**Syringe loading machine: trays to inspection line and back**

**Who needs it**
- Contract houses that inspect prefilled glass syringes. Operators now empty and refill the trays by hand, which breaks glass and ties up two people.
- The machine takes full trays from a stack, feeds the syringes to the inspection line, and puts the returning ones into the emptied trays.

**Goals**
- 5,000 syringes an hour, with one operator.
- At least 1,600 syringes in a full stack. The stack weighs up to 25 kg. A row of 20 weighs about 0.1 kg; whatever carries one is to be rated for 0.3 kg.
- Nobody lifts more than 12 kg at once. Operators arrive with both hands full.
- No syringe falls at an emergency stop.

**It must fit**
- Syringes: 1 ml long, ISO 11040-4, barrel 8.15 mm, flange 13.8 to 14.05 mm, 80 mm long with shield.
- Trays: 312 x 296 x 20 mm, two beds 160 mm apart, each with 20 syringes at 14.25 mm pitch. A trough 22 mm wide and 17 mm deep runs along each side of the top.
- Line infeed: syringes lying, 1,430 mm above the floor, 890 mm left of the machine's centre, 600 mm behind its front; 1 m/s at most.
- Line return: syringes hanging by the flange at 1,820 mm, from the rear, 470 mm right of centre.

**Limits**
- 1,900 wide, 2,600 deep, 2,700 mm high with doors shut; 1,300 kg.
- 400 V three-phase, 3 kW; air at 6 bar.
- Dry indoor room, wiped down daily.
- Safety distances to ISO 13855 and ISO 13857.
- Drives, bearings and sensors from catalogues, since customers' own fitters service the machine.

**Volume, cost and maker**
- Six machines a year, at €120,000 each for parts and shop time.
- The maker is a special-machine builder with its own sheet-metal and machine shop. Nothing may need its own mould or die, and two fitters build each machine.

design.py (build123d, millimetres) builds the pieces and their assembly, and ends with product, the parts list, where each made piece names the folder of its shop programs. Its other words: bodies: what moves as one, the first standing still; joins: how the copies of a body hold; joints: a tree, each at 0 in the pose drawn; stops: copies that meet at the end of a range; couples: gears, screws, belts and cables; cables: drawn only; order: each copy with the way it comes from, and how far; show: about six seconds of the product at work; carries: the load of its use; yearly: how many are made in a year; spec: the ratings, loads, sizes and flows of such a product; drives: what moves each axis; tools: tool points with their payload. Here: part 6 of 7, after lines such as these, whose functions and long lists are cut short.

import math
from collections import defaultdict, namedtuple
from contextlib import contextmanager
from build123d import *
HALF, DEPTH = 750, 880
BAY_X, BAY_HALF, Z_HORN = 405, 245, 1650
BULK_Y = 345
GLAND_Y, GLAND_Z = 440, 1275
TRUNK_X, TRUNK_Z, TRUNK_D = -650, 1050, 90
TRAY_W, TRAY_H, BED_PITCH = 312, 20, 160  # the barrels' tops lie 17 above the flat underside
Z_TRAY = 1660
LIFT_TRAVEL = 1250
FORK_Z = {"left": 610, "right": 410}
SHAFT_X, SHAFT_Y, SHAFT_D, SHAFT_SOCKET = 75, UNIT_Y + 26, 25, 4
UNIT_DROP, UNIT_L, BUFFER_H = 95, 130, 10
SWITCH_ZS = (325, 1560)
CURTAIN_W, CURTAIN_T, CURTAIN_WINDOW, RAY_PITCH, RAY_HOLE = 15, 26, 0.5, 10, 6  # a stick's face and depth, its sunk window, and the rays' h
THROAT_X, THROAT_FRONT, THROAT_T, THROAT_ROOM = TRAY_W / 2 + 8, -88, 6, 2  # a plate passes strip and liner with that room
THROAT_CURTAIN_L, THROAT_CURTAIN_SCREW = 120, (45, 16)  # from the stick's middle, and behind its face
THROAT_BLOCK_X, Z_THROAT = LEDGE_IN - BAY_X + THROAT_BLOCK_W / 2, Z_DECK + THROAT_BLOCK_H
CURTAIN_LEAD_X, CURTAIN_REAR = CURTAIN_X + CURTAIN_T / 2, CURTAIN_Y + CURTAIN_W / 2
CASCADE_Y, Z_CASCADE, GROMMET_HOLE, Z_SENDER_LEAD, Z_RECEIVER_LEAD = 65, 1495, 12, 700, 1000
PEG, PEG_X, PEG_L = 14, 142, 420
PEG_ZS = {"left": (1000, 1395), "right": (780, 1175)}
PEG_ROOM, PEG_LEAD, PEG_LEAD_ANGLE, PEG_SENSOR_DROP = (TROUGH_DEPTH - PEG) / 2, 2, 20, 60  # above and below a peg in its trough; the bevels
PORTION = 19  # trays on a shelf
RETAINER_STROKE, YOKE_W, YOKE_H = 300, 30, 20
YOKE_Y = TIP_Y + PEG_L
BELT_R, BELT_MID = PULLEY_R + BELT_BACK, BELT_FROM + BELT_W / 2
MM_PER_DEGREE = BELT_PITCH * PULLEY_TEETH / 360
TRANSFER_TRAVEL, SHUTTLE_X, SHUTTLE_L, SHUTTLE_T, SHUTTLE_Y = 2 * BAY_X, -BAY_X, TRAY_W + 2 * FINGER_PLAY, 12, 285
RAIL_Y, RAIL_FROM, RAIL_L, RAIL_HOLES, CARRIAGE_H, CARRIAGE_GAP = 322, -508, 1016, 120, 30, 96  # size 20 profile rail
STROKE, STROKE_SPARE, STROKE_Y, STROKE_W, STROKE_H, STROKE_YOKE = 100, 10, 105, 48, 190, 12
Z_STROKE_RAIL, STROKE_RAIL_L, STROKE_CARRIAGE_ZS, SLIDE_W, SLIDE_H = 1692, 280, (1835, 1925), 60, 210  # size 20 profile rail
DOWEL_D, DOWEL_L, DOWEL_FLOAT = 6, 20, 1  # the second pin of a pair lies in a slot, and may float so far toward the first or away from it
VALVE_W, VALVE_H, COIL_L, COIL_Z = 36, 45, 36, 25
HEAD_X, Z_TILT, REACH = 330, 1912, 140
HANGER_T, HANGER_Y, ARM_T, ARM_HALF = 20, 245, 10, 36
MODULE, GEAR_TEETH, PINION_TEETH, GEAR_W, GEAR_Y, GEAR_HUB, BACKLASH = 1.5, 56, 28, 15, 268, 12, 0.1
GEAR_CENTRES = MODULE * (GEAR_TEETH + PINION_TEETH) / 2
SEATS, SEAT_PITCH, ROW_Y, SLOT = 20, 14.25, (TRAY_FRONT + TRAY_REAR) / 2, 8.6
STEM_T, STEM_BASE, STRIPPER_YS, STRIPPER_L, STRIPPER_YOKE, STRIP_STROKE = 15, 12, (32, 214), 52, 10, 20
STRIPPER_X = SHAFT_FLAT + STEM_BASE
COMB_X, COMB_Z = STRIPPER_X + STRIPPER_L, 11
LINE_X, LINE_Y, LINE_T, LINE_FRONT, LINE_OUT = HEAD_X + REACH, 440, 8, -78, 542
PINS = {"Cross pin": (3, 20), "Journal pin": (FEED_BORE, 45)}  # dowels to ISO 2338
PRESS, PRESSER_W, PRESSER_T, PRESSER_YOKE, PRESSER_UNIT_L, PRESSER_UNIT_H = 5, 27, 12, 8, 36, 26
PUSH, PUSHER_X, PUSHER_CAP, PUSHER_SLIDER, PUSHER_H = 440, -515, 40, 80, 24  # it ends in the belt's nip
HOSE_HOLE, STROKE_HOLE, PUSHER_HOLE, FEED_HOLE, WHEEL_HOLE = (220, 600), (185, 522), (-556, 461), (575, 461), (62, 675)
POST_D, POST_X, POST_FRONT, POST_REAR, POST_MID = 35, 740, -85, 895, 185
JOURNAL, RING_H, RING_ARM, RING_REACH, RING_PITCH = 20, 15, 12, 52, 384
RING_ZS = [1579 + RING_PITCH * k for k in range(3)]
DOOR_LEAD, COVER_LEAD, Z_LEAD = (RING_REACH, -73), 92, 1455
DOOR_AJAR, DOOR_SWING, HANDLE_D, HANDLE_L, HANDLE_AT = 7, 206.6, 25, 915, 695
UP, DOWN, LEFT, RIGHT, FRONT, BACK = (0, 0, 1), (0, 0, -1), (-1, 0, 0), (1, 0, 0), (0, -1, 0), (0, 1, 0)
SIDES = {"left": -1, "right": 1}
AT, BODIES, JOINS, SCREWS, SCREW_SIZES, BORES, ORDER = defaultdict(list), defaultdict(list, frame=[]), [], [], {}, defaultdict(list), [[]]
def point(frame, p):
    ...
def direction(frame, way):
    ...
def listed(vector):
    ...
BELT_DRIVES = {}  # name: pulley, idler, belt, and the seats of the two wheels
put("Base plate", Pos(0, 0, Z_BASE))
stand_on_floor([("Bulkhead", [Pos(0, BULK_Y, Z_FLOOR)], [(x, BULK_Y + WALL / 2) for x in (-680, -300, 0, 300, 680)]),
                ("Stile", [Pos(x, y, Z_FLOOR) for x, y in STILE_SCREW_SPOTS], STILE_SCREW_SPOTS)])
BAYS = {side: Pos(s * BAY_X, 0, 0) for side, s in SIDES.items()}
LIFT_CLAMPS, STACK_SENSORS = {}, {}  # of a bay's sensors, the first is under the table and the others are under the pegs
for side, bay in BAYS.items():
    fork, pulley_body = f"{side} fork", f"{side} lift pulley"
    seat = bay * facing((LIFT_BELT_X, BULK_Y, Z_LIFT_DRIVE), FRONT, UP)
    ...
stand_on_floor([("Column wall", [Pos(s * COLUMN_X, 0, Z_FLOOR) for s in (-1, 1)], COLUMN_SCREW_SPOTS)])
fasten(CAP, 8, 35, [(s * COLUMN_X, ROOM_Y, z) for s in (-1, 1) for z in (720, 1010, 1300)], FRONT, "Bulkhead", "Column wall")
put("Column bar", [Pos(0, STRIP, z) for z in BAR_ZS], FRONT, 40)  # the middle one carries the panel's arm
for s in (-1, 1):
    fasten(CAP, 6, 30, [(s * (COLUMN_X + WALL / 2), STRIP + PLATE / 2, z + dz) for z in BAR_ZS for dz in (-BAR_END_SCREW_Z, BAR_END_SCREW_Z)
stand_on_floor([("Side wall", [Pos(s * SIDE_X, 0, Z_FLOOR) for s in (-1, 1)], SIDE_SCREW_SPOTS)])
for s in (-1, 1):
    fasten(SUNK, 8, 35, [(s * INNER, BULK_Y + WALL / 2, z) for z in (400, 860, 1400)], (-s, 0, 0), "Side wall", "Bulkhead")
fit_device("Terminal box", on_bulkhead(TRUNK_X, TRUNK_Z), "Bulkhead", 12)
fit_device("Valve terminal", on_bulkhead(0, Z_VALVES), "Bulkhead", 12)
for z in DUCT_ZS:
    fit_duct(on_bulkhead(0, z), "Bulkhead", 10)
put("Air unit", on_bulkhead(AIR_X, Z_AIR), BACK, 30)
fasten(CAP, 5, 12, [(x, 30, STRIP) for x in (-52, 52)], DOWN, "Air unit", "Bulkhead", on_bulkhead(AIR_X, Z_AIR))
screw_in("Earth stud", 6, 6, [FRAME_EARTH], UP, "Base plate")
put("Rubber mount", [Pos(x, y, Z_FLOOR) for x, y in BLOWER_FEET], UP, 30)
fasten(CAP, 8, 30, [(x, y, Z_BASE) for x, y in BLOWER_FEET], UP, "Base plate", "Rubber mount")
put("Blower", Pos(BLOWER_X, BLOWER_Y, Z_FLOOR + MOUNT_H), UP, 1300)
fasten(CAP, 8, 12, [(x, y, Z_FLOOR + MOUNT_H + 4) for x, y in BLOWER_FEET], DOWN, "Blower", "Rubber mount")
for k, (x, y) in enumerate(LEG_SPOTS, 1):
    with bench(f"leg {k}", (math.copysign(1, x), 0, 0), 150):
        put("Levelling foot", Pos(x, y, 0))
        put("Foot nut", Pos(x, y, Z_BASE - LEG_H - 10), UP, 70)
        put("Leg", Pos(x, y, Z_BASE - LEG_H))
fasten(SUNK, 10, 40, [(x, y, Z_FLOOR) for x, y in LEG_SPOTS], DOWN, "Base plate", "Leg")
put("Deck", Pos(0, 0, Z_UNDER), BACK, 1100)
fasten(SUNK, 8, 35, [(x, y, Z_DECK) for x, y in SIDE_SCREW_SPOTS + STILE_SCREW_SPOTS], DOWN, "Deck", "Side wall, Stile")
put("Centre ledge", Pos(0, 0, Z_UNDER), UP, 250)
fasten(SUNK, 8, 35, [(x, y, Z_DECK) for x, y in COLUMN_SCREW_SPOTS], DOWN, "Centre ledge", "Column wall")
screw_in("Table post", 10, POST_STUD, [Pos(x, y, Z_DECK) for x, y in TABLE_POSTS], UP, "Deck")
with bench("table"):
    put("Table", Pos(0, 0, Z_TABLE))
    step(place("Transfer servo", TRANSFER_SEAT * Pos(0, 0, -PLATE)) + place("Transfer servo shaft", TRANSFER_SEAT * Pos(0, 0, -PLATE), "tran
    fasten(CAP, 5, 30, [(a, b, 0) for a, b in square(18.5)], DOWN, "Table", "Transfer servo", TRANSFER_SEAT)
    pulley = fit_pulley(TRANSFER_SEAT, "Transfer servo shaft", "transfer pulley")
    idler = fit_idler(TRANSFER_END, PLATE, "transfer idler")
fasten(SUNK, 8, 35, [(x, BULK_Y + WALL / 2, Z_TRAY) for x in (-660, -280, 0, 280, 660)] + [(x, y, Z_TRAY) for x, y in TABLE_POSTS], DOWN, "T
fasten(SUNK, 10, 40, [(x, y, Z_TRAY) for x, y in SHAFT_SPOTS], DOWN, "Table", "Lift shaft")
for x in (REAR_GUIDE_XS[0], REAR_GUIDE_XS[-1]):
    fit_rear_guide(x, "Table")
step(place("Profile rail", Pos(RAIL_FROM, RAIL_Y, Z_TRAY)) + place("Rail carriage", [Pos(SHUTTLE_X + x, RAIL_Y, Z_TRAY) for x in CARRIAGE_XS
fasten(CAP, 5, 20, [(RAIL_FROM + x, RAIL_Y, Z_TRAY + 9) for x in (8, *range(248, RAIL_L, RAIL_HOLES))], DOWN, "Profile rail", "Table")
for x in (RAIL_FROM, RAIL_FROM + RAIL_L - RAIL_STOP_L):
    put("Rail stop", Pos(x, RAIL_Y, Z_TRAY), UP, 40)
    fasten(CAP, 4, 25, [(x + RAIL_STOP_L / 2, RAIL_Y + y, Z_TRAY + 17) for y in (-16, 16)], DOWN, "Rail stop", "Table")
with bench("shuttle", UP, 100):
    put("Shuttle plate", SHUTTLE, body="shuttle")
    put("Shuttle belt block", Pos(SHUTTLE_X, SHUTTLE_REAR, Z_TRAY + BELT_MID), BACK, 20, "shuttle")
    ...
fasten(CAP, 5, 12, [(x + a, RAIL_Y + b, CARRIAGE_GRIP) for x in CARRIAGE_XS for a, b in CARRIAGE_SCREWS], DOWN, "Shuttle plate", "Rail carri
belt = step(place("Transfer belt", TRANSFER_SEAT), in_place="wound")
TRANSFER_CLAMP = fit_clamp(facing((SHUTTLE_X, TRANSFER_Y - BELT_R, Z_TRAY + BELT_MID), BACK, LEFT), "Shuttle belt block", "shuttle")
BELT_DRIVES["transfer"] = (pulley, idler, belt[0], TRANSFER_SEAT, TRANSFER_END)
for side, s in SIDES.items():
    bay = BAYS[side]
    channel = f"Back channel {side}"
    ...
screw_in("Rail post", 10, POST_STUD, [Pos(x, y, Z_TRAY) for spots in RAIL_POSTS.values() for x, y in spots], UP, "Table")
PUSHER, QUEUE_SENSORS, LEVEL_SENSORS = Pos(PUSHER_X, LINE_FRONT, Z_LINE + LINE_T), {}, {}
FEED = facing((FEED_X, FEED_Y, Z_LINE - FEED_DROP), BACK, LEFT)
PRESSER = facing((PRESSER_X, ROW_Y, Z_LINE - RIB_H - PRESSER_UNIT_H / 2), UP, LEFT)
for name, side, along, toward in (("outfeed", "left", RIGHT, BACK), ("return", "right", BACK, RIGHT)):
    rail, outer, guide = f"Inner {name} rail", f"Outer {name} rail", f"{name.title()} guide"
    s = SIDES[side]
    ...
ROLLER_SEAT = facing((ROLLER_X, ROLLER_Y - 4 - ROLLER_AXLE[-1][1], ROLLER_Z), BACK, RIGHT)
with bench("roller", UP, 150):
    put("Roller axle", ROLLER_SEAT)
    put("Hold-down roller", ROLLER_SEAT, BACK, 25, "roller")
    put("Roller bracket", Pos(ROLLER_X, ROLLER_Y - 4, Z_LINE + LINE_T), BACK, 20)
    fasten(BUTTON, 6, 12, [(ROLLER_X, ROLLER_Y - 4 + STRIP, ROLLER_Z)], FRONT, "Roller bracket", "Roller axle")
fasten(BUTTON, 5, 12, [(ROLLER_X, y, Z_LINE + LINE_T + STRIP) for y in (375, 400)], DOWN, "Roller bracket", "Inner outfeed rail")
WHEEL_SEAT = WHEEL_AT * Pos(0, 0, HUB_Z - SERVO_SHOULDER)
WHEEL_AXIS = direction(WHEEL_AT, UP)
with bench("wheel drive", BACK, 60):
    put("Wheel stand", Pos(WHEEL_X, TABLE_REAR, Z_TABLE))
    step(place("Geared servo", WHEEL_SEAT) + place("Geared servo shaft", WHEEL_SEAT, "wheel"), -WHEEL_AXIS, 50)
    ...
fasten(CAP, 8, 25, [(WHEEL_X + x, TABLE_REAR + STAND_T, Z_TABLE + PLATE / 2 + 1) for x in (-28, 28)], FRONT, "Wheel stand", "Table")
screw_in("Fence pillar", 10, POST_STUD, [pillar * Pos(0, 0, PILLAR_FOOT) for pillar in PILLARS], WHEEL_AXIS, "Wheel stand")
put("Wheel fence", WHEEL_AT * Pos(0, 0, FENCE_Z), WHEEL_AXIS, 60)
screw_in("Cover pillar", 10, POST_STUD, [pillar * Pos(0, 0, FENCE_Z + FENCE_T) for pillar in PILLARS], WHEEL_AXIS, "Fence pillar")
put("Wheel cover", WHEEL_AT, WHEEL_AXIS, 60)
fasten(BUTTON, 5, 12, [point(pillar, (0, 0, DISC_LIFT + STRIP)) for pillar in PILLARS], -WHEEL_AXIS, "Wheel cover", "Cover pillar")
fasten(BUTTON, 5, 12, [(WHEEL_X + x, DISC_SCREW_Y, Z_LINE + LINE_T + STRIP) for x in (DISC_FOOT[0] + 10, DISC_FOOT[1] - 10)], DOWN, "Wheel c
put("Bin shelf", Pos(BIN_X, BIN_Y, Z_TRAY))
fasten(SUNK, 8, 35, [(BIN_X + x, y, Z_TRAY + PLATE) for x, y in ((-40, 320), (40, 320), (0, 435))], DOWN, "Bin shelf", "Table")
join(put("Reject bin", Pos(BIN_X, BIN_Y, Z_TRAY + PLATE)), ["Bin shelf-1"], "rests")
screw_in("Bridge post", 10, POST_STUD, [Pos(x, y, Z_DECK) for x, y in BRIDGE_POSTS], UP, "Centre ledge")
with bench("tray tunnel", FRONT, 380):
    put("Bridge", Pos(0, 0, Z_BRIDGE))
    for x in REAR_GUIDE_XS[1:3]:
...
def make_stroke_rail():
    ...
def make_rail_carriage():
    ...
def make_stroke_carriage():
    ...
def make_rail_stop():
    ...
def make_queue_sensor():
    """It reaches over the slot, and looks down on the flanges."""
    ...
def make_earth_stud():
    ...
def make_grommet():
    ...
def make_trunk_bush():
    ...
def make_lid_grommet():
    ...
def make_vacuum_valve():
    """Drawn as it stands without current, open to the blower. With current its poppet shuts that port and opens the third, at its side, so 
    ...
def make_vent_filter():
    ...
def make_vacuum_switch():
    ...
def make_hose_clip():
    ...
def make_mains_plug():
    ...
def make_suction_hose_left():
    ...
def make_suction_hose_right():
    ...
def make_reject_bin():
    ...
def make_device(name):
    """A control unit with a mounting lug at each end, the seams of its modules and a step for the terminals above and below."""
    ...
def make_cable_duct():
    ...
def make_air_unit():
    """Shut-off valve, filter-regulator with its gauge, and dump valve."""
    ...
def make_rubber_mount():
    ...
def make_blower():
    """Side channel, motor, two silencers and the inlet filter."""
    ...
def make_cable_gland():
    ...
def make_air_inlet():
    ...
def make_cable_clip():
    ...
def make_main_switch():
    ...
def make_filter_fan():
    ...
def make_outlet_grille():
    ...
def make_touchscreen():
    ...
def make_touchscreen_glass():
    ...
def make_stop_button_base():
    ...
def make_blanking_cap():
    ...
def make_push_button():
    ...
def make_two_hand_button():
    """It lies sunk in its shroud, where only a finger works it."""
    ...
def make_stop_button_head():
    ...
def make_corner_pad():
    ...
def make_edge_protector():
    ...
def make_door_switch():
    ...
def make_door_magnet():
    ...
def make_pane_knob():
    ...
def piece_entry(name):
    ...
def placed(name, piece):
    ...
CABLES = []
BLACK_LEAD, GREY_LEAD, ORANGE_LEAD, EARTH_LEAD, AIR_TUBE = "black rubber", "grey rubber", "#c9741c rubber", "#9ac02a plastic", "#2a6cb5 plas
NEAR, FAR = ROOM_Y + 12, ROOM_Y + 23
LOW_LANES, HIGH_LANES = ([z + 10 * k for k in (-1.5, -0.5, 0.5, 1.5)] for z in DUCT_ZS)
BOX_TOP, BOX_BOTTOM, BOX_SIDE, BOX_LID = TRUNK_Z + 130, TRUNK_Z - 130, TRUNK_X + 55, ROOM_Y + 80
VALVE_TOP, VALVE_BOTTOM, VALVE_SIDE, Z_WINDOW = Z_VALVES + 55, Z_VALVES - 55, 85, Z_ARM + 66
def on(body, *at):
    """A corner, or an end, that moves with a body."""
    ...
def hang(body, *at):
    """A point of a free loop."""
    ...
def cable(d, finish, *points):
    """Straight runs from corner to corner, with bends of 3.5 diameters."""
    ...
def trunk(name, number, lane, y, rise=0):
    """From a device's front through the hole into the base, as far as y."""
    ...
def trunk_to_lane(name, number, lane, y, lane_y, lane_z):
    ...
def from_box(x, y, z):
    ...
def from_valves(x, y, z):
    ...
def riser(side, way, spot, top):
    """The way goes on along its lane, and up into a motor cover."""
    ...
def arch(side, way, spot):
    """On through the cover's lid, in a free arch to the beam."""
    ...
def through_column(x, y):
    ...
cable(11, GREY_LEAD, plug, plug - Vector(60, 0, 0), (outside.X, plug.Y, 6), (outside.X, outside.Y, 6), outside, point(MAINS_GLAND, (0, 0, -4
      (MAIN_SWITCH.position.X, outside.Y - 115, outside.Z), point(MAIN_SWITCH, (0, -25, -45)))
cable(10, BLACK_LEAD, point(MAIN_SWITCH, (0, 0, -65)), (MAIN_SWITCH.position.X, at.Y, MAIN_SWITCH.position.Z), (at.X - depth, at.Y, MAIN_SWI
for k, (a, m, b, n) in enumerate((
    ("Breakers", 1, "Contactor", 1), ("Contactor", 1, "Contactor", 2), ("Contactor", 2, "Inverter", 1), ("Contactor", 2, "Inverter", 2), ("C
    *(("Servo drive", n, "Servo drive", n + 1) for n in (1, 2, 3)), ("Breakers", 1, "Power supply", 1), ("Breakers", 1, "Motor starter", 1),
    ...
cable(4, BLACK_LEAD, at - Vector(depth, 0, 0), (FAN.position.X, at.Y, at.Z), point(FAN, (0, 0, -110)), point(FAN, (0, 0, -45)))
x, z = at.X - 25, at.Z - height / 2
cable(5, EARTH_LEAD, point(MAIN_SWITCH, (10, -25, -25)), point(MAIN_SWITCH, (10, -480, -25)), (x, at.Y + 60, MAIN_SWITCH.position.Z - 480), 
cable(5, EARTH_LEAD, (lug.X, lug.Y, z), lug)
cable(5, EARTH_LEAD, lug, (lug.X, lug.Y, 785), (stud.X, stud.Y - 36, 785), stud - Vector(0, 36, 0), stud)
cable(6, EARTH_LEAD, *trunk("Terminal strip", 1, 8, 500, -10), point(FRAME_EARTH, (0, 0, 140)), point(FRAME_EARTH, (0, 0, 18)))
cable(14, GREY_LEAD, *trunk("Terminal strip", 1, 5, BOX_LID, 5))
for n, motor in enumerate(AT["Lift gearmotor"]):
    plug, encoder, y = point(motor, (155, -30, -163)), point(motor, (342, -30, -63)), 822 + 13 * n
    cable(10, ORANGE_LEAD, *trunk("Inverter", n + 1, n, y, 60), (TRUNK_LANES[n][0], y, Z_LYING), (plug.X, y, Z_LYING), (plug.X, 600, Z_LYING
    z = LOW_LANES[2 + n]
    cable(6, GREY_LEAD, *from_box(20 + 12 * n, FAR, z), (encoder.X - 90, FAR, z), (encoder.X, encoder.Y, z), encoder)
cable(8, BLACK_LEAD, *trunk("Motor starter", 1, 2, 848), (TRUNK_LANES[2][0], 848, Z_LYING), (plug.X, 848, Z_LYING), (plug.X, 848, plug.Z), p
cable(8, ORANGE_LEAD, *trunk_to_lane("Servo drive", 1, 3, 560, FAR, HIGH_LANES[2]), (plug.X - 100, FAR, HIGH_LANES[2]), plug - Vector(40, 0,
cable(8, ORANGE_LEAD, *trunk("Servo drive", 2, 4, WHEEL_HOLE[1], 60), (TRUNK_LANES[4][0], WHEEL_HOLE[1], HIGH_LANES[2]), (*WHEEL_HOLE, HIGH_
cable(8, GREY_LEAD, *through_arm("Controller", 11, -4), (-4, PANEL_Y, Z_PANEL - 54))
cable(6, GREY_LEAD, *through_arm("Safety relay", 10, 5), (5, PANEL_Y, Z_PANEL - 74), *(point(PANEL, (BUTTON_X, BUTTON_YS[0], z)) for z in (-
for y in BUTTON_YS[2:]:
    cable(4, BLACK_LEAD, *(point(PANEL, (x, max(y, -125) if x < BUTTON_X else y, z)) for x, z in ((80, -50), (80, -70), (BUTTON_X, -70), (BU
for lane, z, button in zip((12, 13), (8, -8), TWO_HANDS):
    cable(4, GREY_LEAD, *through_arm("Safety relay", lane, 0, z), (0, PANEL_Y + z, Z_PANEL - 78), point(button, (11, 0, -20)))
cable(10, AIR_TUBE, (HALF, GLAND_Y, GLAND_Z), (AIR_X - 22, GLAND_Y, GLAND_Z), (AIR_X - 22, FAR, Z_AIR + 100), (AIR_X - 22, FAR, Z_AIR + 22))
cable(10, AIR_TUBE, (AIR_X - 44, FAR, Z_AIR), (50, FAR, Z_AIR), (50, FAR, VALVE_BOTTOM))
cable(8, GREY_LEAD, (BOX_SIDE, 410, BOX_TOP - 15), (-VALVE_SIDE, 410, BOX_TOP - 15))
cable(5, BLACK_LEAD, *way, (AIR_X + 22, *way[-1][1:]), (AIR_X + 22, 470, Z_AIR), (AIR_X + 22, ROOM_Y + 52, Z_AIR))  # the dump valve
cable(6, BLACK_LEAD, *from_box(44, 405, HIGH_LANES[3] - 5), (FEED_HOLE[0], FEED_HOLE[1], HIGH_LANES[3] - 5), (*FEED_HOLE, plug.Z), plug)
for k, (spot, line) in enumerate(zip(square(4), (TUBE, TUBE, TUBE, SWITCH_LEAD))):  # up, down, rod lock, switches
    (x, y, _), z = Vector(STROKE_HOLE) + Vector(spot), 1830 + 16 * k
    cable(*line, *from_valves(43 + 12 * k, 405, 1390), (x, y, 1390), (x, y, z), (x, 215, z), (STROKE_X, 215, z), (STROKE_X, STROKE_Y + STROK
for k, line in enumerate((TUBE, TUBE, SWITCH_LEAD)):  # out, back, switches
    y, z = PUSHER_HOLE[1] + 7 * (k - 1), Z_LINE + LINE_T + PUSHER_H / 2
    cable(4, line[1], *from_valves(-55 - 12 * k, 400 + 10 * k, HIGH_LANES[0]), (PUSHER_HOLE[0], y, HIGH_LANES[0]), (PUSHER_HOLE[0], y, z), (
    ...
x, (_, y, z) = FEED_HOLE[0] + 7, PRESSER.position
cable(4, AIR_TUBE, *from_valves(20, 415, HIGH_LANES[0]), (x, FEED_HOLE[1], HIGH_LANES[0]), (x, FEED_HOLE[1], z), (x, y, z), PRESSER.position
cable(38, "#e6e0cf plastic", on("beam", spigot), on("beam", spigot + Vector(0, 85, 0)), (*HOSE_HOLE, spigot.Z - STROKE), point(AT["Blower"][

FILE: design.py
# ---- Each side: switches, belt motor, and the bundle to the head
for n, (side, s) in enumerate(SIDES.items()):
    for z, lane in zip(SWITCH_ZS, (LOW_LANES[n], HIGH_LANES[n])):
        cable(4, BLACK_LEAD, *from_box(-44 + 8 * n, NEAR, lane), (s * BAY_X, NEAR, lane), (s * BAY_X, NEAR, z + 12), (s * BAY_X, BULK_Y, z + 12))
    plug = point(AT["Belt gearmotor"][n], (0, 0, -200))
    cable(6, BLACK_LEAD, *riser(side, from_box(-28 + 8 * n, NEAR, HIGH_LANES[2 + n]), (-7, 3), plug.Z + 30), plug + Vector(0, 0, 30), plug)
    plug = point(QUEUE_SENSORS[side], (-12, 5 * s, 14))
    way = riser(side, from_box(40, NEAR + 11 * n, HIGH_LANES[n]), (1, -1), plug.Z)
    cable(4, BLACK_LEAD, *way, *[(x, LINE_Y + 12, plug.Z) for x in (way[-1][0], plug.X)[:n + 1]], plug)
    for (x, y, z), port in zip((sensor.position for sensor in STACK_SENSORS[side][1:]), (VALVE_BOTTOM + 20, VALVE_TOP - 20)):
        cable(4, BLACK_LEAD, (s * VALVE_SIDE, 409, port), (s * (port - 1000), 409, port), (s * (port - 1000), 409, z), (x, 409, z), (x, y, z))
    plug, (x, y) = point(LEVEL_SENSORS[side], (0, 10 * s, 12)), (PUSHER_HOLE, FEED_HOLE)[n]
    cable(4, BLACK_LEAD, *from_box(44, 421 - 8 * n, HIGH_LANES[3]), (x - 7, y, HIGH_LANES[3]), (x - 7, y, plug.Z), (x - 7, plug.Y, plug.Z), plug)
    plug, bundle = point(VACUUM_SWITCHES[side], (-8 * s, 0, 22)), arch(side, from_box(-20 + 8 * n, FAR, HIGH_LANES[n]), (-9, -2))
    x, (_, y, z) = plug.X - 110 * s, bundle[-1].at
    cable(4, BLACK_LEAD, *bundle, *(on("beam", p) for p in ((x, y, z), (x, plug.Y, z), (x, plug.Y, plug.Z), plug)))
    plug = STACK_SENSORS[side][0].position
    way = riser(side, from_box(-12 + 8 * n, NEAR, HIGH_LANES[2 + n]), (-14, -8), plug.Z)
    cable(4, BLACK_LEAD, *way, (plug.X, way[-1][1], plug.Z), plug)
    plug = point(VACUUM_VALVES[side], (14, (VALVE_W + COIL_L) / 2, COIL_Z))
    cable(4, BLACK_LEAD, *arch(side, from_box(4 + 8 * n, FAR, HIGH_LANES[n]), (-6, 8))[:-1], on("beam", plug + Vector(s * 40, 0, 0)), on("beam", plug))
    stud, bundle = point(HEAD_EARTHS[side], (0, 0, 18)), arch(side, from_box(-36 + 8 * n, FAR, HIGH_LANES[2 + n]), (9, -3))
    x, (_, y, z) = stud.X - 36 * s, bundle[-1].at
    cable(4, EARTH_LEAD, *bundle, *(on("beam", p) for p in ((x, y, z), (x, stud.Y, z), (x, stud.Y, stud.Z), stud)))
    plug, valve = point(AT["Geared servo"][1 + n], (47, 0, -137)), HEAD_VALVES[side]
    bundle = arch(side, trunk_to_lane("Servo drive", 3 + n, 6 + n, 590 + 20 * n, FAR, HIGH_LANES[3]), (6, 3))
    cable(8, GREY_LEAD, *bundle, *(on("beam", p) for p in ((plug.X + 32 * s, plug.Y, bundle[-1].at.Z), plug + Vector(32 * s, 0, 0), plug)))
    bundle = arch(side, from_box(20 + 10 * n, FAR, HIGH_LANES[n]), (0, 8))
    cable(5, BLACK_LEAD, *bundle, *(on("beam", point(valve, (s * x, y, 16))) for x, y in ((75, bundle[-1].at.Z - valve.position.Z), (75, -57), (35, -57))))
    for k, y in enumerate(STRIPPER_YS):
        port = point(valve, (s * (15 - 30 * k), -26, 16))
        bundle = arch(side, from_valves(s * 40 * (k + 1), (NEAR, FAR)[k], HIGH_LANES[1]), (7 * k - 4, -6))
        cable(6, AIR_TUBE, *bundle, on("beam", port.X, port.Y, bundle[-1].at.Z), on("beam", port))
        out, inlet = port - Vector(0, 0, 52), point(HEADS[side], (s * (STRIPPER_X + 26), y, -13))
        cable(4, BLACK_LEAD, on("beam", out), on("beam", out - Vector(0, 0, 50)), hang("beam", out.X + 25 * s, (out.Y + y) / 2, inlet.Z - 55),
              on(f"{side} head", inlet - Vector(0, 0, 28)), on(f"{side} head", inlet))
    x, y = s * DOOR_LEAD[0], DOOR_LEAD[1]
    low, high = (RING_ZS[k] + (n + 0.5) * RING_H for k in (0, 2))
    cable(4, BLACK_LEAD, (x, y, high - 12), (x, y, low + 12))
    cable(4, AIR_TUBE, *through_column(s * 45, FAR + 12 * n), (s * COVER_LEAD, 100, Z_LEAD), (s * COVER_LEAD, -40, Z_LEAD), (x, y, Z_LEAD - 30), (x, y, low - 12))
cable(4, BLACK_LEAD, *through_column(COLUMN_SENSOR.position.X, NEAR), point(COLUMN_SENSOR, (0, 0, -100)), COLUMN_SENSOR.position)

# ---- Light curtains: each bay's receiver to the safety relay, its sender to the terminal box, and both on to the throat's sticks
for n, (side, s) in enumerate(SIDES.items()):
    way, x, z = trunk("Safety relay", 1, 14 + n, 510 - 15 * n, 9 * n - 33), s * (BAY_X - CURTAIN_LEAD_X), Z_RECEIVER_LEAD
    cable(5, GREY_LEAD, *way, (s * 55, *way[-1][1:]), (s * 55, 400, z), (s * 55, 200, z), (x, 200, z), (x, CURTAIN_REAR, z))
    x, z = s * (BAY_X + CURTAIN_LEAD_X), Z_SENDER_LEAD
    way = from_box(x - TRUNK_X, FAR, z) if side == "left" else [*from_box(0, FAR, LOW_LANES[0]), (x, FAR, LOW_LANES[0]), (x, FAR, z)]
    cable(4, BLACK_LEAD, *way, (x, CURTAIN_REAR, z))
    x, z = THROAT_X + CURTAIN_T / 2, Z_THROAT - CURTAIN_W / 2
    way = [(CURTAIN_LEAD_X, CURTAIN_REAR, Z_CASCADE), (CURTAIN_LEAD_X, CASCADE_Y, Z_CASCADE), (BAY_HALF - 15, CASCADE_Y, Z_CASCADE), (x, CASCADE_Y, z), (x, THROAT_FRONT + THROAT_CURTAIN_L, z)]
    for h in SIDES.values():
        cable(4, BLACK_LEAD, *(point(BAYS[side], (h * a, b, c)) for a, b, c in way))

# ---- Outside on the left: the chute's sensor, and the lead that it gives to the next machine
cable(6, ORANGE_LEAD, (TRUNK_X - 40, GLAND_Y - 12, BOX_TOP), (TRUNK_X - 40, GLAND_Y, GLAND_Z), (-HALF - 55, GLAND_Y, GLAND_Z), hang("frame", -822, 540, 1290),
      point(CHUTE_SENSOR, (0, -55, 8)), point(CHUTE_SENSOR, (0, -18, 8)))
clips = [(-HALF - 10, y, z + dz) for y, z in CLIP_SPOTS[:2] for dz in (45, -45)]
loop = [(-806, 330, 947), (-826, 330, 798), (-846, 330, 695), (-876, 335, 657), (-882, 340, 725), (-855, 345, 850), (-828, 335, 915), (-840, 315, 850), (-862, 320, 760)]
cable(6, ORANGE_LEAD, point(CHUTE_SENSOR, (0, 0, 16)), point(CHUTE_SENSOR, (0, 0, 70)), *(hang("frame", p) for p in ((-775, 420, 1445), (-764, 320, 1390))), *clips,
      *(hang("frame", p) for p in loop), (-894, 325, 643))


# ======== Axes and drives ========

def slide(name, on, moves, at, axis, low, high, **words):
    return {"name": name, "type": "slide", "on": on, "moves": moves, "at": listed(at), "axis": listed(axis), "range": [low, high], **words}


def hinge(name, on, moves, at, axis, **words):
    return {"name": name, "type": "hinge", "on": on, "moves": moves, "at": listed(at), "axis": listed(axis), **words}


def drive(joint, fixed, moving, number, rated, peak, speed, brake=False):
    return {"joint": joint, "by": [f"{fixed}-{number}", f"{moving}-{number}"], "rated": rated, "peak": peak, "speed": speed, "brake": brake}


JOINTS, COUPLES, DRIVES = [], [], []
for name, (pulley, idler, belt, seat, end) in BELT_DRIVES.items():
    JOINTS += [hinge(f"{name} {wheel}", "frame", f"{name} {wheel}", point(at, (0, 0, BELT_MID)), direction(at, UP)) for wheel, at in (("pulley", seat), ("idler", end))]
    COUPLES.append({"follows": f"{name} idler", "drive": f"{name} pulley", "between": [idler, pulley], "belt": belt})

for n, (side, s) in enumerate(SIDES.items(), 1):
    lift, low = f"{side} lift", Z_TRAY - LIFT_TRAVEL - FORK_Z[side]
    JOINTS.append(slide(lift, "frame", f"{side} fork", (s * BAY_X, SHAFT_Y, FORK_Z[side] - UNIT_DROP), UP, low, low + LIFT_TRAVEL, after={f"{side} retainer {k}": RETAINER_STROKE for k in (1, 2)}))
    COUPLES.append({"follows": f"{lift} pulley", "drive": lift, "ratio": -1 / MM_PER_DEGREE, "between": [BELT_DRIVES[lift][0], LIFT_CLAMPS[side]], "belt": BELT_DRIVES[lift][2]})
    DRIVES.append(drive(lift, "Lift gearmotor", "Lift gearmotor shaft", n, 410, 600, 150, True))  # 0.41 N m x 40 x 0.64 at a radius of 25.5
    for k, z in enumerate(PEG_ZS[side], 1):
        JOINTS.append(slide(f"{side} retainer {k}", "frame", f"{side} retainer {k}", (s * BAY_X, YOKE_Y, z), BACK, 0, RETAINER_STROKE))
        DRIVES.append(drive(f"{side} retainer {k}", "Retainer cylinder", "Retainer slider", 2 * n - 2 + k, 100, 120, 200))
JOINTS.append(slide("transfer", "frame", "shuttle", (SHUTTLE_X, RAIL_Y, Z_TRAY + 10), RIGHT, 0, TRANSFER_TRAVEL))
COUPLES.append({"follows": "transfer pulley", "drive": "transfer", "ratio": 1 / MM_PER_DEGREE, "between": [BELT_DRIVES["transfer"][0], TRANSFER_CLAMP], "belt": BELT_DRIVES["transfer"][2]})
DRIVES.append(drive("transfer", "Transfer servo", "Transfer servo shaft", 1, 140, 140, 250))  # the drive's safe limits; it homes against the left stop
JOINTS.append(slide("stroke", "frame", "beam", point(STROKE_RAIL, (STROKE_RAIL_L / 2, 0, 10)), UP, -STROKE, 0))
DRIVES.append(drive("stroke", "Stroke cylinder", "Stroke yoke", 1, 430, 480, 300, True))
for n, (side, s) in enumerate(SIDES.items(), 1):
    head = HEADS[side]
    JOINTS += [hinge(f"{side} tilt", "beam", f"{side} head", point(head, (0, ROW_Y, 0)), (0, s, 0), range=[0, 90]),
               hinge(f"{side} pinion", "beam", f"{side} pinion", point(head, (0, HANGER_Y, GEAR_CENTRES)), (0, s, 0)),
               slide(f"{side} stripper", f"{side} head", f"{side} stripper", point(head, (s * COMB_X, ROW_Y, 0)), (s, 0, 0), 0, STRIP_STROKE)]
    COUPLES.append({"follows": f"{side} pinion", "drive": f"{side} tilt", "ratio": -GEAR_TEETH / PINION_TEETH, "between": [f"Tilt pinion-{n}", f"Tilt gear-{n}"]})
    DRIVES += [drive(f"{side} tilt", "Geared servo", "Geared servo shaft", n + 1, 16, 40, 180, True), drive(f"{side} stripper", "Stripper cylinder", "Stripper yoke", 2 * n, 200, 210, 100)]  # two cylinders together
JOINTS += [slide("pusher", "frame", "pusher", point(PUSHER, (0, PUSHER_CAP, PUSHER_H)), BACK, 0, PUSH), hinge("wheel", "frame", "wheel", WHEEL_SEAT.position, WHEEL_AXIS),
           hinge("roller", "frame", "roller", point(ROLLER_SEAT, (0, 0, 8)), BACK), hinge("feed screw", "frame", "feed screw", FEED.position, FRONT),
           slide("presser", "frame", "presser", point(PRESSER, (PRESSER_UNIT_L, 0, 0)), LEFT, 0, PRESS)]
DRIVES += [drive("pusher", "Pusher cylinder", "Pusher slider", 1, 18, 24, 300), drive("wheel", "Geared servo", "Geared servo shaft", 1, 2, 2, 70, True),  # its drive stops at 28 N on the rim, which a barrel bears
           drive("feed screw", "Feed gearmotor", "Feed gearmotor sleeve", 1, 0.25, 0.4, 3600), drive("presser", "Presser cylinder", "Presser yoke", 1, 55, 60, 50),
           drive("outfeed pulley", "Belt gearmotor", "Belt gearmotor shaft", 1, 2, 4, 675), drive("return pulley", "Belt gearmotor", "Belt gearmotor shaft", 2, 2, 4, 675)]
# A door swings by hand, and two magnets keep it shut
JOINTS += [hinge(f"{side} door", "frame", f"{side} door", (s * POST_X, POST_FRONT, RING_ZS[1]), (0, 0, s), range=[-ajar, DOOR_SWING - ajar], holds_by="hand")
           for (side, s), ajar in zip(SIDES.items(), (0, DOOR_AJAR))]

HANDOVERS = [z + PEG / 2 + PEG_ROOM - k * PORTION * TRAY_H - FORK_Z["left"] for k, z in enumerate(PEG_ZS["left"], 1)]  # the fork's rise at which each pair of pegs is free


if __name__ == "__main__":
    assembly = Compound(children=[
        *placed("Base plate", make_base_plate()),  # Base plate
        *placed("Bulkhead", make_bulkhead()),  # Bulkhead
        *placed("Stile", make_stile()),  # Stile
        *placed("Lift gearmotor", make_lift_gearmotor()),  # Lift gearmotor
        *placed("Lift gearmotor shaft", make_lift_gearmotor_shaft()),  # Lift gearmotor shaft
        *placed("Belt pulley", make_belt_pulley()),  # Belt pulley
        *placed("Retaining washer", make_retaining_washer()),  # Retaining washer
        *placed("Lift switch", make_lift_switch()),  # Lift switch
        *placed("Photo sensor", make_photo_sensor()),  # Photo sensor
        *placed("Retainer cylinder", make_retainer_cylinder()),  # Retainer cylinder
        *placed("Retainer slider", make_retainer_slider()),  # Retainer slider
        *placed("Retainer yoke", make_retainer_yoke()),  # Retainer yoke
        *placed("Lift shaft", make_lift_shaft()),  # Lift shaft
        *placed("Lift buffer", make_lift_buffer()),  # Lift buffer
        *placed("Carriage plate", make_carriage_plate()),  # Carriage plate
        *placed("Ball bush unit", make_ball_bush_unit()),  # Ball bush unit
        *placed("Tine", make_tine()),  # Tine
        *placed("Lift belt block", make_lift_belt_block()),  # Lift belt block
        *placed("Idler stud", make_idler_stud()),  # Idler stud
        *placed("Slot washer", make_slot_washer()),  # Slot washer
        *placed("Idler pulley", make_idler_pulley()),  # Idler pulley
        *placed("Idler sleeve", make_idler_sleeve()),  # Idler sleeve
        *placed("Lift belt", make_lift_belt()),  # Lift belt
        *placed("Belt clamp", make_belt_clamp()),  # Belt clamp
        *placed("Pulley guard", make_pulley_guard()),  # Pulley guard
        *placed("Peg guide", make_peg_guide()),  # Peg guide
        *placed("Peg", make_peg()),  # Peg
        *placed("Channel sill", make_channel_sill()),  # Channel sill
        *placed("Column wall", make_column_wall()),  # Column wall
        *placed("Column bar", make_column_bar()),  # Column bar
        *placed("Side wall", make_side_wall()),  # Side wall
        *placed("Terminal box", make_device("Terminal box")),  # Terminal box
        *placed("Valve terminal", make_device("Valve terminal")),  # Valve terminal
        *placed("Cable duct", make_cable_duct()),  # Cable duct
        *placed("Air unit", make_air_unit()),  # Air unit
        *placed("Earth stud", make_earth_stud()),  # Earth stud
        *placed("Rubber mount", make_rubber_mount()),  # Rubber mount
        *placed("Blower", make_blower()),  # Blower
        *placed("Levelling foot", make_levelling_foot()),  # Levelling foot
        *placed("Foot nut", make_foot_nut()),  # Foot nut
        *placed("Leg", make_leg()),  # Leg
        *placed("Deck", make_deck()),  # Deck
        *placed("Centre ledge", make_centre_ledge()),  # Centre ledge
        *placed("Table post", make_table_post()),  # Table post
        *placed("Table", make_table()),  # Table
        *placed("Transfer servo", make_transfer_servo()),  # Transfer servo
        *placed("Transfer servo shaft", make_transfer_servo_shaft()),  # Transfer servo shaft
        *placed("Rear guide", make_rear_guide()),  # Rear guide
        *placed("Profile rail", make_profile_rail()),  # Profile rail
        *placed("Rail carriage", make_rail_carriage()),  # Rail carriage
        *placed("Rail stop", make_rail_stop()),  # Rail stop
        *placed("Shuttle plate", make_shuttle_plate()),  # Shuttle plate
        *placed("Shuttle belt block", make_shuttle_belt_block()),  # Shuttle belt block
        *placed("Tray finger", make_tray_finger()),  # Tray finger
        *placed("Shuttle shield", make_shuttle_shield()),  # Shuttle shield
        *placed("Transfer belt", make_transfer_belt()),  # Transfer belt
        *placed("Back channel left", make_back_channel_left()),  # Back channel left
        *placed("Channel runner", make_channel_runner()),  # Channel runner
        *placed("Clinch nut M4", make_clinch_nut(4)),  # Clinch nut M4
        *placed("Jamb strip", make_jamb_strip()),  # Jamb strip
        *placed("Bay liner left", make_bay_liner_left()),  # Bay liner left
        *placed("Liner foot", make_liner_foot()),  # Liner foot
        *placed("Light curtain sender", make_light_curtain_sender()),  # Light curtain sender
        *placed("Light curtain receiver", make_light_curtain_receiver()),  # Light curtain receiver
        *placed("Throat block", make_throat_block()),  # Throat block
        *placed("Throat plate", make_throat_plate()),  # Throat plate
        *placed("Throat light curtain sender", make_throat_light_curtain_sender()),  # Throat light curtain sender
        *placed("Throat light curtain receiver", make_throat_light_curtain_receiver()),  # Throat light curtain receiver
        *placed("Tray guide left", make_tray_guide_left()),  # Tray guide left
        *placed("Clinch nut M5", make_clinch_nut(5)),  # Clinch nut M5
        *placed("Column strip", make_column_strip()),  # Column strip
        *placed("Bay liner right", make_bay_liner_right()),  # Bay liner right
        *placed("Tray guide right", make_tray_guide_right()),  # Tray guide right
        *placed("Back channel right", make_back_channel_right()),  # Back channel right
        *placed("Rail post", make_rail_post()),  # Rail post
        *placed("Inner outfeed rail", make_inner_outfeed_rail()),  # Inner outfeed rail
        *placed("Mast", make_mast()),  # Mast
        *placed("Belt gearmotor", make_belt_gearmotor()),  # Belt gearmotor
        *placed("Belt gearmotor shaft", make_belt_gearmotor_shaft()),  # Belt gearmotor shaft
        *placed("Line belt", make_line_belt()),  # Line belt
        *placed("Outer outfeed rail", make_outer_outfeed_rail()),  # Outer outfeed rail
        *placed("Outfeed guide", make_outfeed_guide()),  # Outfeed guide
        *placed("Rail rib", make_rail_rib()),  # Rail rib
        *placed("Level sensor", make_level_sensor()),  # Level sensor
        *placed("Pusher cylinder", make_pusher_cylinder()),  # Pusher cylinder
        *placed("Pusher slider", make_pusher_slider()),  # Pusher slider
        *placed("Pusher finger", make_pusher_finger()),  # Pusher finger
        *placed("Flange keeper", make_flange_keeper()),  # Flange keeper
        *placed("Queue sensor", make_queue_sensor()),  # Queue sensor
        *placed("Riser tube", make_riser_tube()),  # Riser tube
        *placed("Motor cover", make_motor_cover()),  # Motor cover
        *placed("Motor cover lid", make_motor_cover_lid()),  # Motor cover lid
        *placed("Lid grommet", make_lid_grommet()),  # Lid grommet
        *placed("Inner return rail", make_inner_return_rail()),  # Inner return rail
        *placed("Outer return rail", make_outer_return_rail()),  # Outer return rail
        *placed("Return guide", make_return_guide()),  # Return guide
        *placed("Feed shaft", make_feed_shaft()),  # Feed shaft
        *placed("Feed screw", make_feed_screw()),  # Feed screw
        *placed("Journal pin", make_pin(*PINS["Journal pin"])),  # Journal pin
        *placed("Cross pin", make_pin(*PINS["Cross pin"])),  # Cross pin
        *placed("Feed gearmotor", make_feed_gearmotor()),  # Feed gearmotor
        *placed("Feed gearmotor sleeve", make_feed_gearmotor_sleeve()),  # Feed gearmotor sleeve
        *placed("Presser cylinder", make_presser_cylinder()),  # Presser cylinder
        *placed("Presser yoke", make_presser_yoke()),  # Presser yoke
        *placed("Presser", make_presser()),  # Presser
        *placed("Roller axle", make_roller_axle()),  # Roller axle
        *placed("Hold-down roller", make_hold_down_roller()),  # Hold-down roller
        *placed("Roller bracket", make_roller_bracket()),  # Roller bracket
        *placed("Wheel stand", make_wheel_stand()),  # Wheel stand
        *placed("Geared servo", make_geared_servo()),  # Geared servo
        *placed("Geared servo shaft", make_geared_servo_shaft()),  # Geared servo shaft
        *placed("Wheel hub", make_wheel_hub()),  # Wheel hub
        *placed("Turning wheel", make_turning_wheel()),  # Turning wheel
        *placed("Wheel cap", make_wheel_cap()),  # Wheel cap
        *placed("Fence pillar", make_fence_pillar()),  # Fence pillar
        *placed("Wheel fence", make_wheel_fence()),  # Wheel fence
        *placed("Cover pillar", make_cover_pillar()),  # Cover pillar
        *placed("Wheel cover", make_wheel_cover()),  # Wheel cover
        *placed("Bin shelf", make_bin_shelf()),  # Bin shelf
        *placed("Reject bin", make_reject_bin()),  # Reject bin
        *placed("Bridge post", make_bridge_post()),  # Bridge post
        *placed("Bridge", make_bridge()),  # Bridge
        *placed("Front guide left", make_front_guide_left()),  # Front guide left
        *placed("Front guide right", make_front_guide_right()),  # Front guide right
        *placed("Tray roof", make_tray_roof()),  # Tray roof
        *placed("Upright leg", make_upright_leg()),  # Upright leg
        *placed("Stroke rail", make_stroke_rail()),  # Stroke rail
        *placed("Stroke carriage", make_stroke_carriage()),  # Stroke carriage
        *placed("Slide plate", make_slide_plate()),  # Slide plate
        *placed("Dowel pin", make_pin(DOWEL_D, DOWEL_L)),  # Dowel pin
        *placed("Right cheek", make_right_cheek()),  # Right cheek
        *placed("Left cheek", make_left_cheek()),  # Left cheek
        *placed("Stroke cylinder", make_stroke_cylinder()),  # Stroke cylinder
        *placed("Stroke yoke", make_stroke_yoke()),  # Stroke yoke
        *placed("Stop block", make_stop_block()),  # Stop block
        *placed("Shock absorber", make_shock_absorber()),  # Shock absorber
        *placed("Beam", make_beam()),  # Beam
        *placed("Vacuum block", make_vacuum_block()),  # Vacuum block
        *placed("Head stem", make_head_stem()),  # Head stem
        *placed("Stripper cylinder", make_stripper_cylinder()),  # Stripper cylinder
        *placed("Stripper yoke", make_stripper_yoke()),  # Stripper yoke
        *placed("Manifold left", make_manifold_left()),  # Manifold left
        *placed("Manifold right", make_manifold_right()),  # Manifold right
        *placed("Row gasket", make_row_gasket()),  # Row gasket
        *placed("Row bar", make_row_bar()),  # Row bar
        *placed("Row pad", make_row_pad()),  # Row pad
        *placed("Stripper comb", make_stripper_comb()),  # Stripper comb
        *placed("Tilt shaft", make_tilt_shaft()),  # Tilt shaft
        *placed("Tilt bearing inner", make_tilt_bearing_inner()),  # Tilt bearing inner
        *placed("Tilt bearing outer", make_tilt_bearing_outer()),  # Tilt bearing outer
        *placed("Front hanger", make_front_hanger()),  # Front hanger
        *placed("Rear hanger", make_rear_hanger()),  # Rear hanger
        *placed("Shaft cap", make_shaft_cap()),  # Shaft cap
        *placed("Gear key", make_gear_key()),  # Gear key
        *placed("Tilt gear", make_tilt_gear()),  # Tilt gear
        *placed("Tilt pinion", make_tilt_pinion()),  # Tilt pinion
        *placed("Union block", make_union_block()),  # Union block
        *placed("Lip seal", make_lip_seal()),  # Lip seal
        *placed("Vacuum switch", make_vacuum_switch()),  # Vacuum switch
        *placed("Head arm", make_head_arm()),  # Head arm
        *placed("Hose spigot", make_hose_spigot()),  # Hose spigot
        *placed("Head valve", make_head_valve()),  # Head valve
        *placed("Vacuum valve", make_vacuum_valve()),  # Vacuum valve
        *placed("Vent filter", make_vent_filter()),  # Vent filter
        *placed("Suction hose left", make_suction_hose_left()),  # Suction hose left
        *placed("Hose clip", make_hose_clip()),  # Hose clip
        *placed("Suction hose right", make_suction_hose_right()),  # Suction hose right
        *placed("Lower column cover", make_lower_column_cover()),  # Lower column cover
        *placed("Upper column cover", make_upper_column_cover()),  # Upper column cover
        *placed("Grommet", make_grommet()),  # Grommet
        *placed("Arm collar", make_arm_collar()),  # Arm collar
        *placed("Panel arm", make_panel_arm()),  # Panel arm
        *placed("Left skin", make_left_skin()),  # Left skin
        *placed("Hatch", make_hatch()),  # Hatch
        *placed("Cable gland", make_cable_gland()),  # Cable gland
        *placed("Gland nut", make_gland_nut()),  # Gland nut
        *placed("Right skin", make_right_skin()),  # Right skin
        *placed("Air inlet", make_air_inlet()),  # Air inlet
        *placed("Cable hook", make_cable_hook()),  # Cable hook
        *placed("Cable clip", make_cable_clip()),  # Cable clip
        *placed("Chute stand", make_chute_stand()),  # Chute stand
        *placed("Chute bracket", make_chute_bracket()),  # Chute bracket
        *placed("Chute", make_chute()),  # Chute
        *placed("Wheel tongue", make_wheel_tongue()),  # Wheel tongue
        *placed("Chute bed", make_chute_bed()),  # Chute bed
        *placed("Chute kerb", make_chute_kerb()),  # Chute kerb
        *placed("Tongue nut", make_tongue_nut()),  # Tongue nut
        *placed("Spacer", make_spacer()),  # Spacer
        *placed("Chute hood", make_chute_hood()),  # Chute hood
        *placed("Zigzag strip", make_zigzag_strip()),  # Zigzag strip
        *placed("Rear skin", make_rear_skin()),  # Rear skin
        *placed("Rear hatch", make_rear_hatch()),  # Rear hatch
        *placed("Cabinet shell", make_cabinet_shell()),  # Cabinet shell
        *placed("Cabinet front end", make_cabinet_front_end()),  # Cabinet front end
        *placed("Cabinet rear end", make_cabinet_rear_end()),  # Cabinet rear end
        *placed("Mounting plate", make_mounting_plate()),  # Mounting plate
        *placed("Breakers", make_device("Breakers")),  # Breakers
        *placed("Motor starter", make_device("Motor starter")),  # Motor starter
        *placed("Contactor", make_device("Contactor")),  # Contactor
        *placed("Power supply", make_device("Power supply")),  # Power supply
        *placed("Fuse block", make_device("Fuse block")),  # Fuse block
        *placed("Safety relay", make_device("Safety relay")),  # Safety relay
        *placed("Controller", make_device("Controller")),  # Controller
        *placed("Inverter", make_device("Inverter")),  # Inverter
        *placed("Servo drive", make_device("Servo drive")),  # Servo drive
        *placed("Terminal strip", make_device("Terminal strip")),  # Terminal strip
        *placed("Main switch", make_main_switch()),  # Main switch
        *placed("Filter fan", make_filter_fan()),  # Filter fan
        *placed("Mains plug", make_mains_plug()),  # Mains plug
        *placed("Trunk bush", make_trunk_bush()),  # Trunk bush
        *placed("Cabinet door", make_cabinet_door()),  # Cabinet door
        *placed("Outlet grille", make_outlet_grille()),  # Outlet grille
        *placed("Panel sleeve", make_panel_sleeve()),  # Panel sleeve
        *placed("Panel floor", make_panel_floor()),  # Panel floor
        *placed("Two-hand button", make_two_hand_button()),  # Two-hand button
        *placed("Panel housing", make_panel_housing()),  # Panel housing
        *placed("Touchscreen", make_touchscreen()),  # Touchscreen
        *placed("Touchscreen glass", make_touchscreen_glass()),  # Touchscreen glass
        *placed("Stop button base", make_stop_button_base()),  # Stop button base
        *placed("Stop button head", make_stop_button_head()),  # Stop button head
        *placed("Button nut", make_button_nut()),  # Button nut
        *placed("Blanking cap", make_blanking_cap()),  # Blanking cap
        *placed("Push button", make_push_button()),  # Push button
        *placed("Corner pad", make_corner_pad()),  # Corner pad
        *placed("Side shield", make_side_shield()),  # Side shield
        *placed("Post foot", make_post_foot()),  # Post foot
        *placed("Pane ring", make_pane_ring()),  # Pane ring
        *placed("Hinge sleeve", make_hinge_sleeve()),  # Hinge sleeve
        *placed("Hinge ring", make_hinge_ring()),  # Hinge ring
        *placed("Hinge bush", make_hinge_bush()),  # Hinge bush
        *placed("Door switch", make_door_switch()),  # Door switch
        *placed("Post segment", make_post_segment()),  # Post segment
        *placed("Post spacer", make_post_spacer()),  # Post spacer
        *placed("Post head", make_post_head()),  # Post head
        *placed("Front top rail", make_front_top_rail()),  # Front top rail
        *placed("Side top rail", make_side_top_rail()),  # Side top rail
        *placed("Long top rail", make_long_top_rail()),  # Long top rail
        *placed("Short top rail", make_short_top_rail()),  # Short top rail
        *placed("Left pane", make_left_pane()),  # Left pane
        *placed("Pane knob", make_pane_knob()),  # Pane knob
        *placed("Clamp disc", make_clamp_disc()),  # Clamp disc
        *placed("Right pane", make_right_pane()),  # Right pane
        *placed("Long rear pane", make_long_rear_pane()),  # Long rear pane
        *placed("Short rear pane", make_short_rear_pane()),  # Short rear pane
        *placed("Door", make_door()),  # Door
        *placed("Door magnet", make_door_magnet()),  # Door magnet
        *placed("Door handle", make_door_handle()),  # Door handle
        *placed("Edge protector", make_edge_protector()),  # Edge protector
        *placed("Sign plate", make_sign_plate()),  # Sign plate
        *placed("Button screw M4x6", make_screw("Button screw M4x6")),  # Button screw M4x6
        *placed("Button screw M4x8", make_screw("Button screw M4x8")),  # Button screw M4x8
        *placed("Button screw M4x10", make_screw("Button screw M4x10")),  # Button screw M4x10
        *placed("Button screw M5x8", make_screw("Button screw M5x8")),  # Button screw M5x8
        *placed("Button screw M5x12", make_screw("Button screw M5x12")),  # Button screw M5x12
        *placed("Button screw M5x16", make_screw("Button screw M5x16")),  # Button screw M5x16
        *placed("Button screw M5x20", make_screw("Button screw M5x20")),  # Button screw M5x20
        *placed("Button screw M6x12", make_screw("Button screw M6x12")),  # Button screw M6x12
        *placed("Button screw M6x20", make_screw("Button screw M6x20")),  # Button screw M6x20
        *placed("Cap screw M3x12", make_screw("Cap screw M3x12")),  # Cap screw M3x12
        *placed("Cap screw M4x8", make_screw("Cap screw M4x8")),  # Cap screw M4x8
        *placed("Cap screw M4x12", make_screw("Cap screw M4x12")),  # Cap screw M4x12
        *placed("Cap screw M4x16", make_screw("Cap screw M4x16")),  # Cap screw M4x16
        *placed("Cap screw M4x20", make_screw("Cap screw M4x20")),  # Cap screw M4x20
        *placed("Cap screw M4x25", make_screw("Cap screw M4x25")),  # Cap screw M4x25
        *placed("Cap screw M4x35", make_screw("Cap screw M4x35")),  # Cap screw M4x35
        *placed("Cap screw M5x12", make_screw("Cap screw M5x12")),  # Cap screw M5x12
        *placed("Cap screw M5x16", make_screw("Cap screw M5x16")),  # Cap screw M5x16
        *placed("Cap screw M5x20", make_screw("Cap screw M5x20")),  # Cap screw M5x20
        *placed("Cap screw M5x25", make_screw("Cap screw M5x25")),  # Cap screw M5x25
        *placed("Cap screw M5x30", make_screw("Cap screw M5x30")),  # Cap screw M5x30
        *placed("Cap screw M5x35", make_screw("Cap screw M5x35")),  # Cap screw M5x35
        *placed("Cap screw M6x12", make_screw("Cap screw M6x12")),  # Cap screw M6x12
        *placed("Cap screw M6x16", make_screw("Cap screw M6x16")),  # Cap screw M6x16
        *placed("Cap screw M6x20", make_screw("Cap screw M6x20")),  # Cap screw M6x20
        *placed("Cap screw M6x25", make_screw("Cap screw M6x25")),  # Cap screw M6x25
        *placed("Cap screw M6x30", make_screw("Cap screw M6x30")),  # Cap screw M6x30
        *placed("Cap screw M6x35", make_screw("Cap screw M6x35")),  # Cap screw M6x35
        *placed("Cap screw M6x40", make_screw("Cap screw M6x40")),  # Cap screw M6x40

        *placed("Cap screw M6x55", make_screw("Cap screw M6x55")),  # Cap screw M6x55
        *placed("Cap screw M6x80", make_screw("Cap screw M6x80")),  # Cap screw M6x80
        *placed("Cap screw M8x12", make_screw("Cap screw M8x12")),  # Cap screw M8x12
        *placed("Cap screw M8x16", make_screw("Cap screw M8x16")),  # Cap screw M8x16
        *placed("Cap screw M8x20", make_screw("Cap screw M8x20")),  # Cap screw M8x20
        *placed("Cap screw M8x25", make_screw("Cap screw M8x25")),  # Cap screw M8x25
        *placed("Cap screw M8x30", make_screw("Cap screw M8x30")),  # Cap screw M8x30
        *placed("Cap screw M8x35", make_screw("Cap screw M8x35")),  # Cap screw M8x35
        *placed("Cap screw M8x40", make_screw("Cap screw M8x40")),  # Cap screw M8x40
        *placed("Cap screw M10x40", make_screw("Cap screw M10x40")),  # Cap screw M10x40
        *placed("Cap screw M12x100", make_screw("Cap screw M12x100")),  # Cap screw M12x100
        *placed("Countersunk screw M4x12", make_screw("Countersunk screw M4x12")),  # Countersunk screw M4x12
        *placed("Countersunk screw M4x16", make_screw("Countersunk screw M4x16")),  # Countersunk screw M4x16
        *placed("Countersunk screw M4x20", make_screw("Countersunk screw M4x20")),  # Countersunk screw M4x20
        *placed("Countersunk screw M5x12", make_screw("Countersunk screw M5x12")),  # Countersunk screw M5x12
        *placed("Countersunk screw M5x20", make_screw("Countersunk screw M5x20")),  # Countersunk screw M5x20
        *placed("Countersunk screw M5x25", make_screw("Countersunk screw M5x25")),  # Countersunk screw M5x25
        *placed("Countersunk screw M5x30", make_screw("Countersunk screw M5x30")),  # Countersunk screw M5x30
        *placed("Countersunk screw M6x16", make_screw("Countersunk screw M6x16")),  # Countersunk screw M6x16
        *placed("Countersunk screw M6x20", make_screw("Countersunk screw M6x20")),  # Countersunk screw M6x20
        *placed("Countersunk screw M6x25", make_screw("Countersunk screw M6x25")),  # Countersunk screw M6x25
        *placed("Countersunk screw M8x20", make_screw("Countersunk screw M8x20")),  # Countersunk screw M8x20
        *placed("Countersunk screw M8x25", make_screw("Countersunk screw M8x25")),  # Countersunk screw M8x25
        *placed("Countersunk screw M8x35", make_screw("Countersunk screw M8x35")),  # Countersunk screw M8x35
        *placed("Countersunk screw M10x40", make_screw("Countersunk screw M10x40")),  # Countersunk screw M10x40
        *placed("Set screw M5x5", make_screw("Set screw M5x5")),  # Set screw M5x5
    ])

product = {
    "name": "Bausch+Stroebel syringe tray robot",
    "yearly": 6,
    "pieces": {name: piece_entry(name) for name in AT},
    "bodies": dict(BODIES),
    "joins": JOINS,
    "joints": JOINTS,
    "stops": [{"joint": "stroke", "at": -STROKE, "between": ["Vacuum block-1", "Shock absorber-1"]}],
    "couples": COUPLES,
    "drives": DRIVES,
    "tools": [tool for n, (side, s) in enumerate(SIDES.items(), 1) for tool in (
        {"on": f"Row bar-{n}", "at": [s * LINE_X, ROW_Y, Z_TILT], "payload_kg": 0.3}, {"on": f"Tine-{2 * n}", "at": [s * BAY_X, ROW_Y, FORK_Z[side]], "payload_kg": 25})],
    "carries": [{"on": [f"Tine-{2 * n - 1}", f"Tine-{2 * n}"], "newtons": 250} for n in (1, 2)] + [{"on": ["Peg-1", "Peg-2"], "newtons": 250}],
    # Mains, 3 x 400 V + N + PE, 3 kW, fused at 10 A: plug, gland, main switch, breakers. Earth goes to the terminal strip, and to a stud each on mounting plate, cabinet, base plate and both tilt units.
    # Drive rail, 400 / 230 V, 6 A, behind two contactors in series: inverters 1 and 2 (0.4 A and the brake) to the lift motors, orange 10 mm; servo drives 1 to 4
    #   (2.8 A, peak 8 A) to transfer, wheel, left and right tilt, each by one 8 mm cable with brake and feedback.
    # Blower, 400 V 2.2 A, black 8 mm, behind a motor starter with overload release, which the controller switches. The vacuum valves are open without current, so at a stop no glass falls;
    #   with current they vent their head, whose vacuum switch then frees the beam to rise.
    # The power supply, 24 V 20 A, feeds only the fuse block, and that two rails; the 14 mm multicore takes both from the terminal strip to the terminal box.
    # Control rail, in branches of 2 A: controller, safety relay, fan, panel (grey 8 mm), vacuum valves, the cylinders' switches, lift encoders (on to the inverters), four lift switches,
    #   two queue sensors, two level sensors, two vacuum switches and the light curtains
    #   (0.3 A a bay: the sender from the terminal box, black 4 mm, the receiver through its lead from the safety relay, and the throat's sticks from these, black 4 mm).
    # Actuator rail, 10 A, through the fourth poles of both contactors: belt motors (4 A each) and feed motor (1.2 A), black 6 mm, the coils of the valve terminal and the head valves, fused at 2 A.
    # Stop circuit, two channels: stop button (grey 6 mm), four door switches and each bay's light curtain (grey 5 mm) to the safety relay. It drops both contactors, so every drive is dead and the brakes close,
    #   and the dump valve (black 5 mm), so the cylinders are vented and the rod lock shuts. Its semiconductor outputs take the drives' torque off and drop
    #   the rod lock's valve, through the terminal strip, ahead of the contactors. A broken ray in either bay so stops lifts, pegs, shuttle, stroke and heads until reset.
    # A stack stands proud of its bay and shuts rays of both curtains. The relay blanks only these: from the fork's height upward, and in the throat over the tray's depth.
    #   They must then be shut, all in one run; the rays under the fork and between stack and door always count. Portions on the pegs are taught at reset; until they are joined, shuttle and stroke stay off.
    # Two shrouded buttons, 370 apart under the panel, go to the safety relay's two-hand input (grey 4 mm), and a two-channel lead goes from the relay to the
    #   safe inputs of each inverter and servo drive (black 5 mm). Only while both are held does it lift the forks' safely limited 10 mm/s and feed the coils of the pegs' valves,
    #   through the terminal strip. By itself a fork steps one tray, with the pegs drawn back; the shuttle is safely limited to 140 N and 250 mm/s.
    #   The two buttons beside the screen are start and reset. The pegs' cylinders give 120 N, and the pusher's, at 3 bar, 24 N.
    "cables": CABLES,
    "order": ORDER[0],
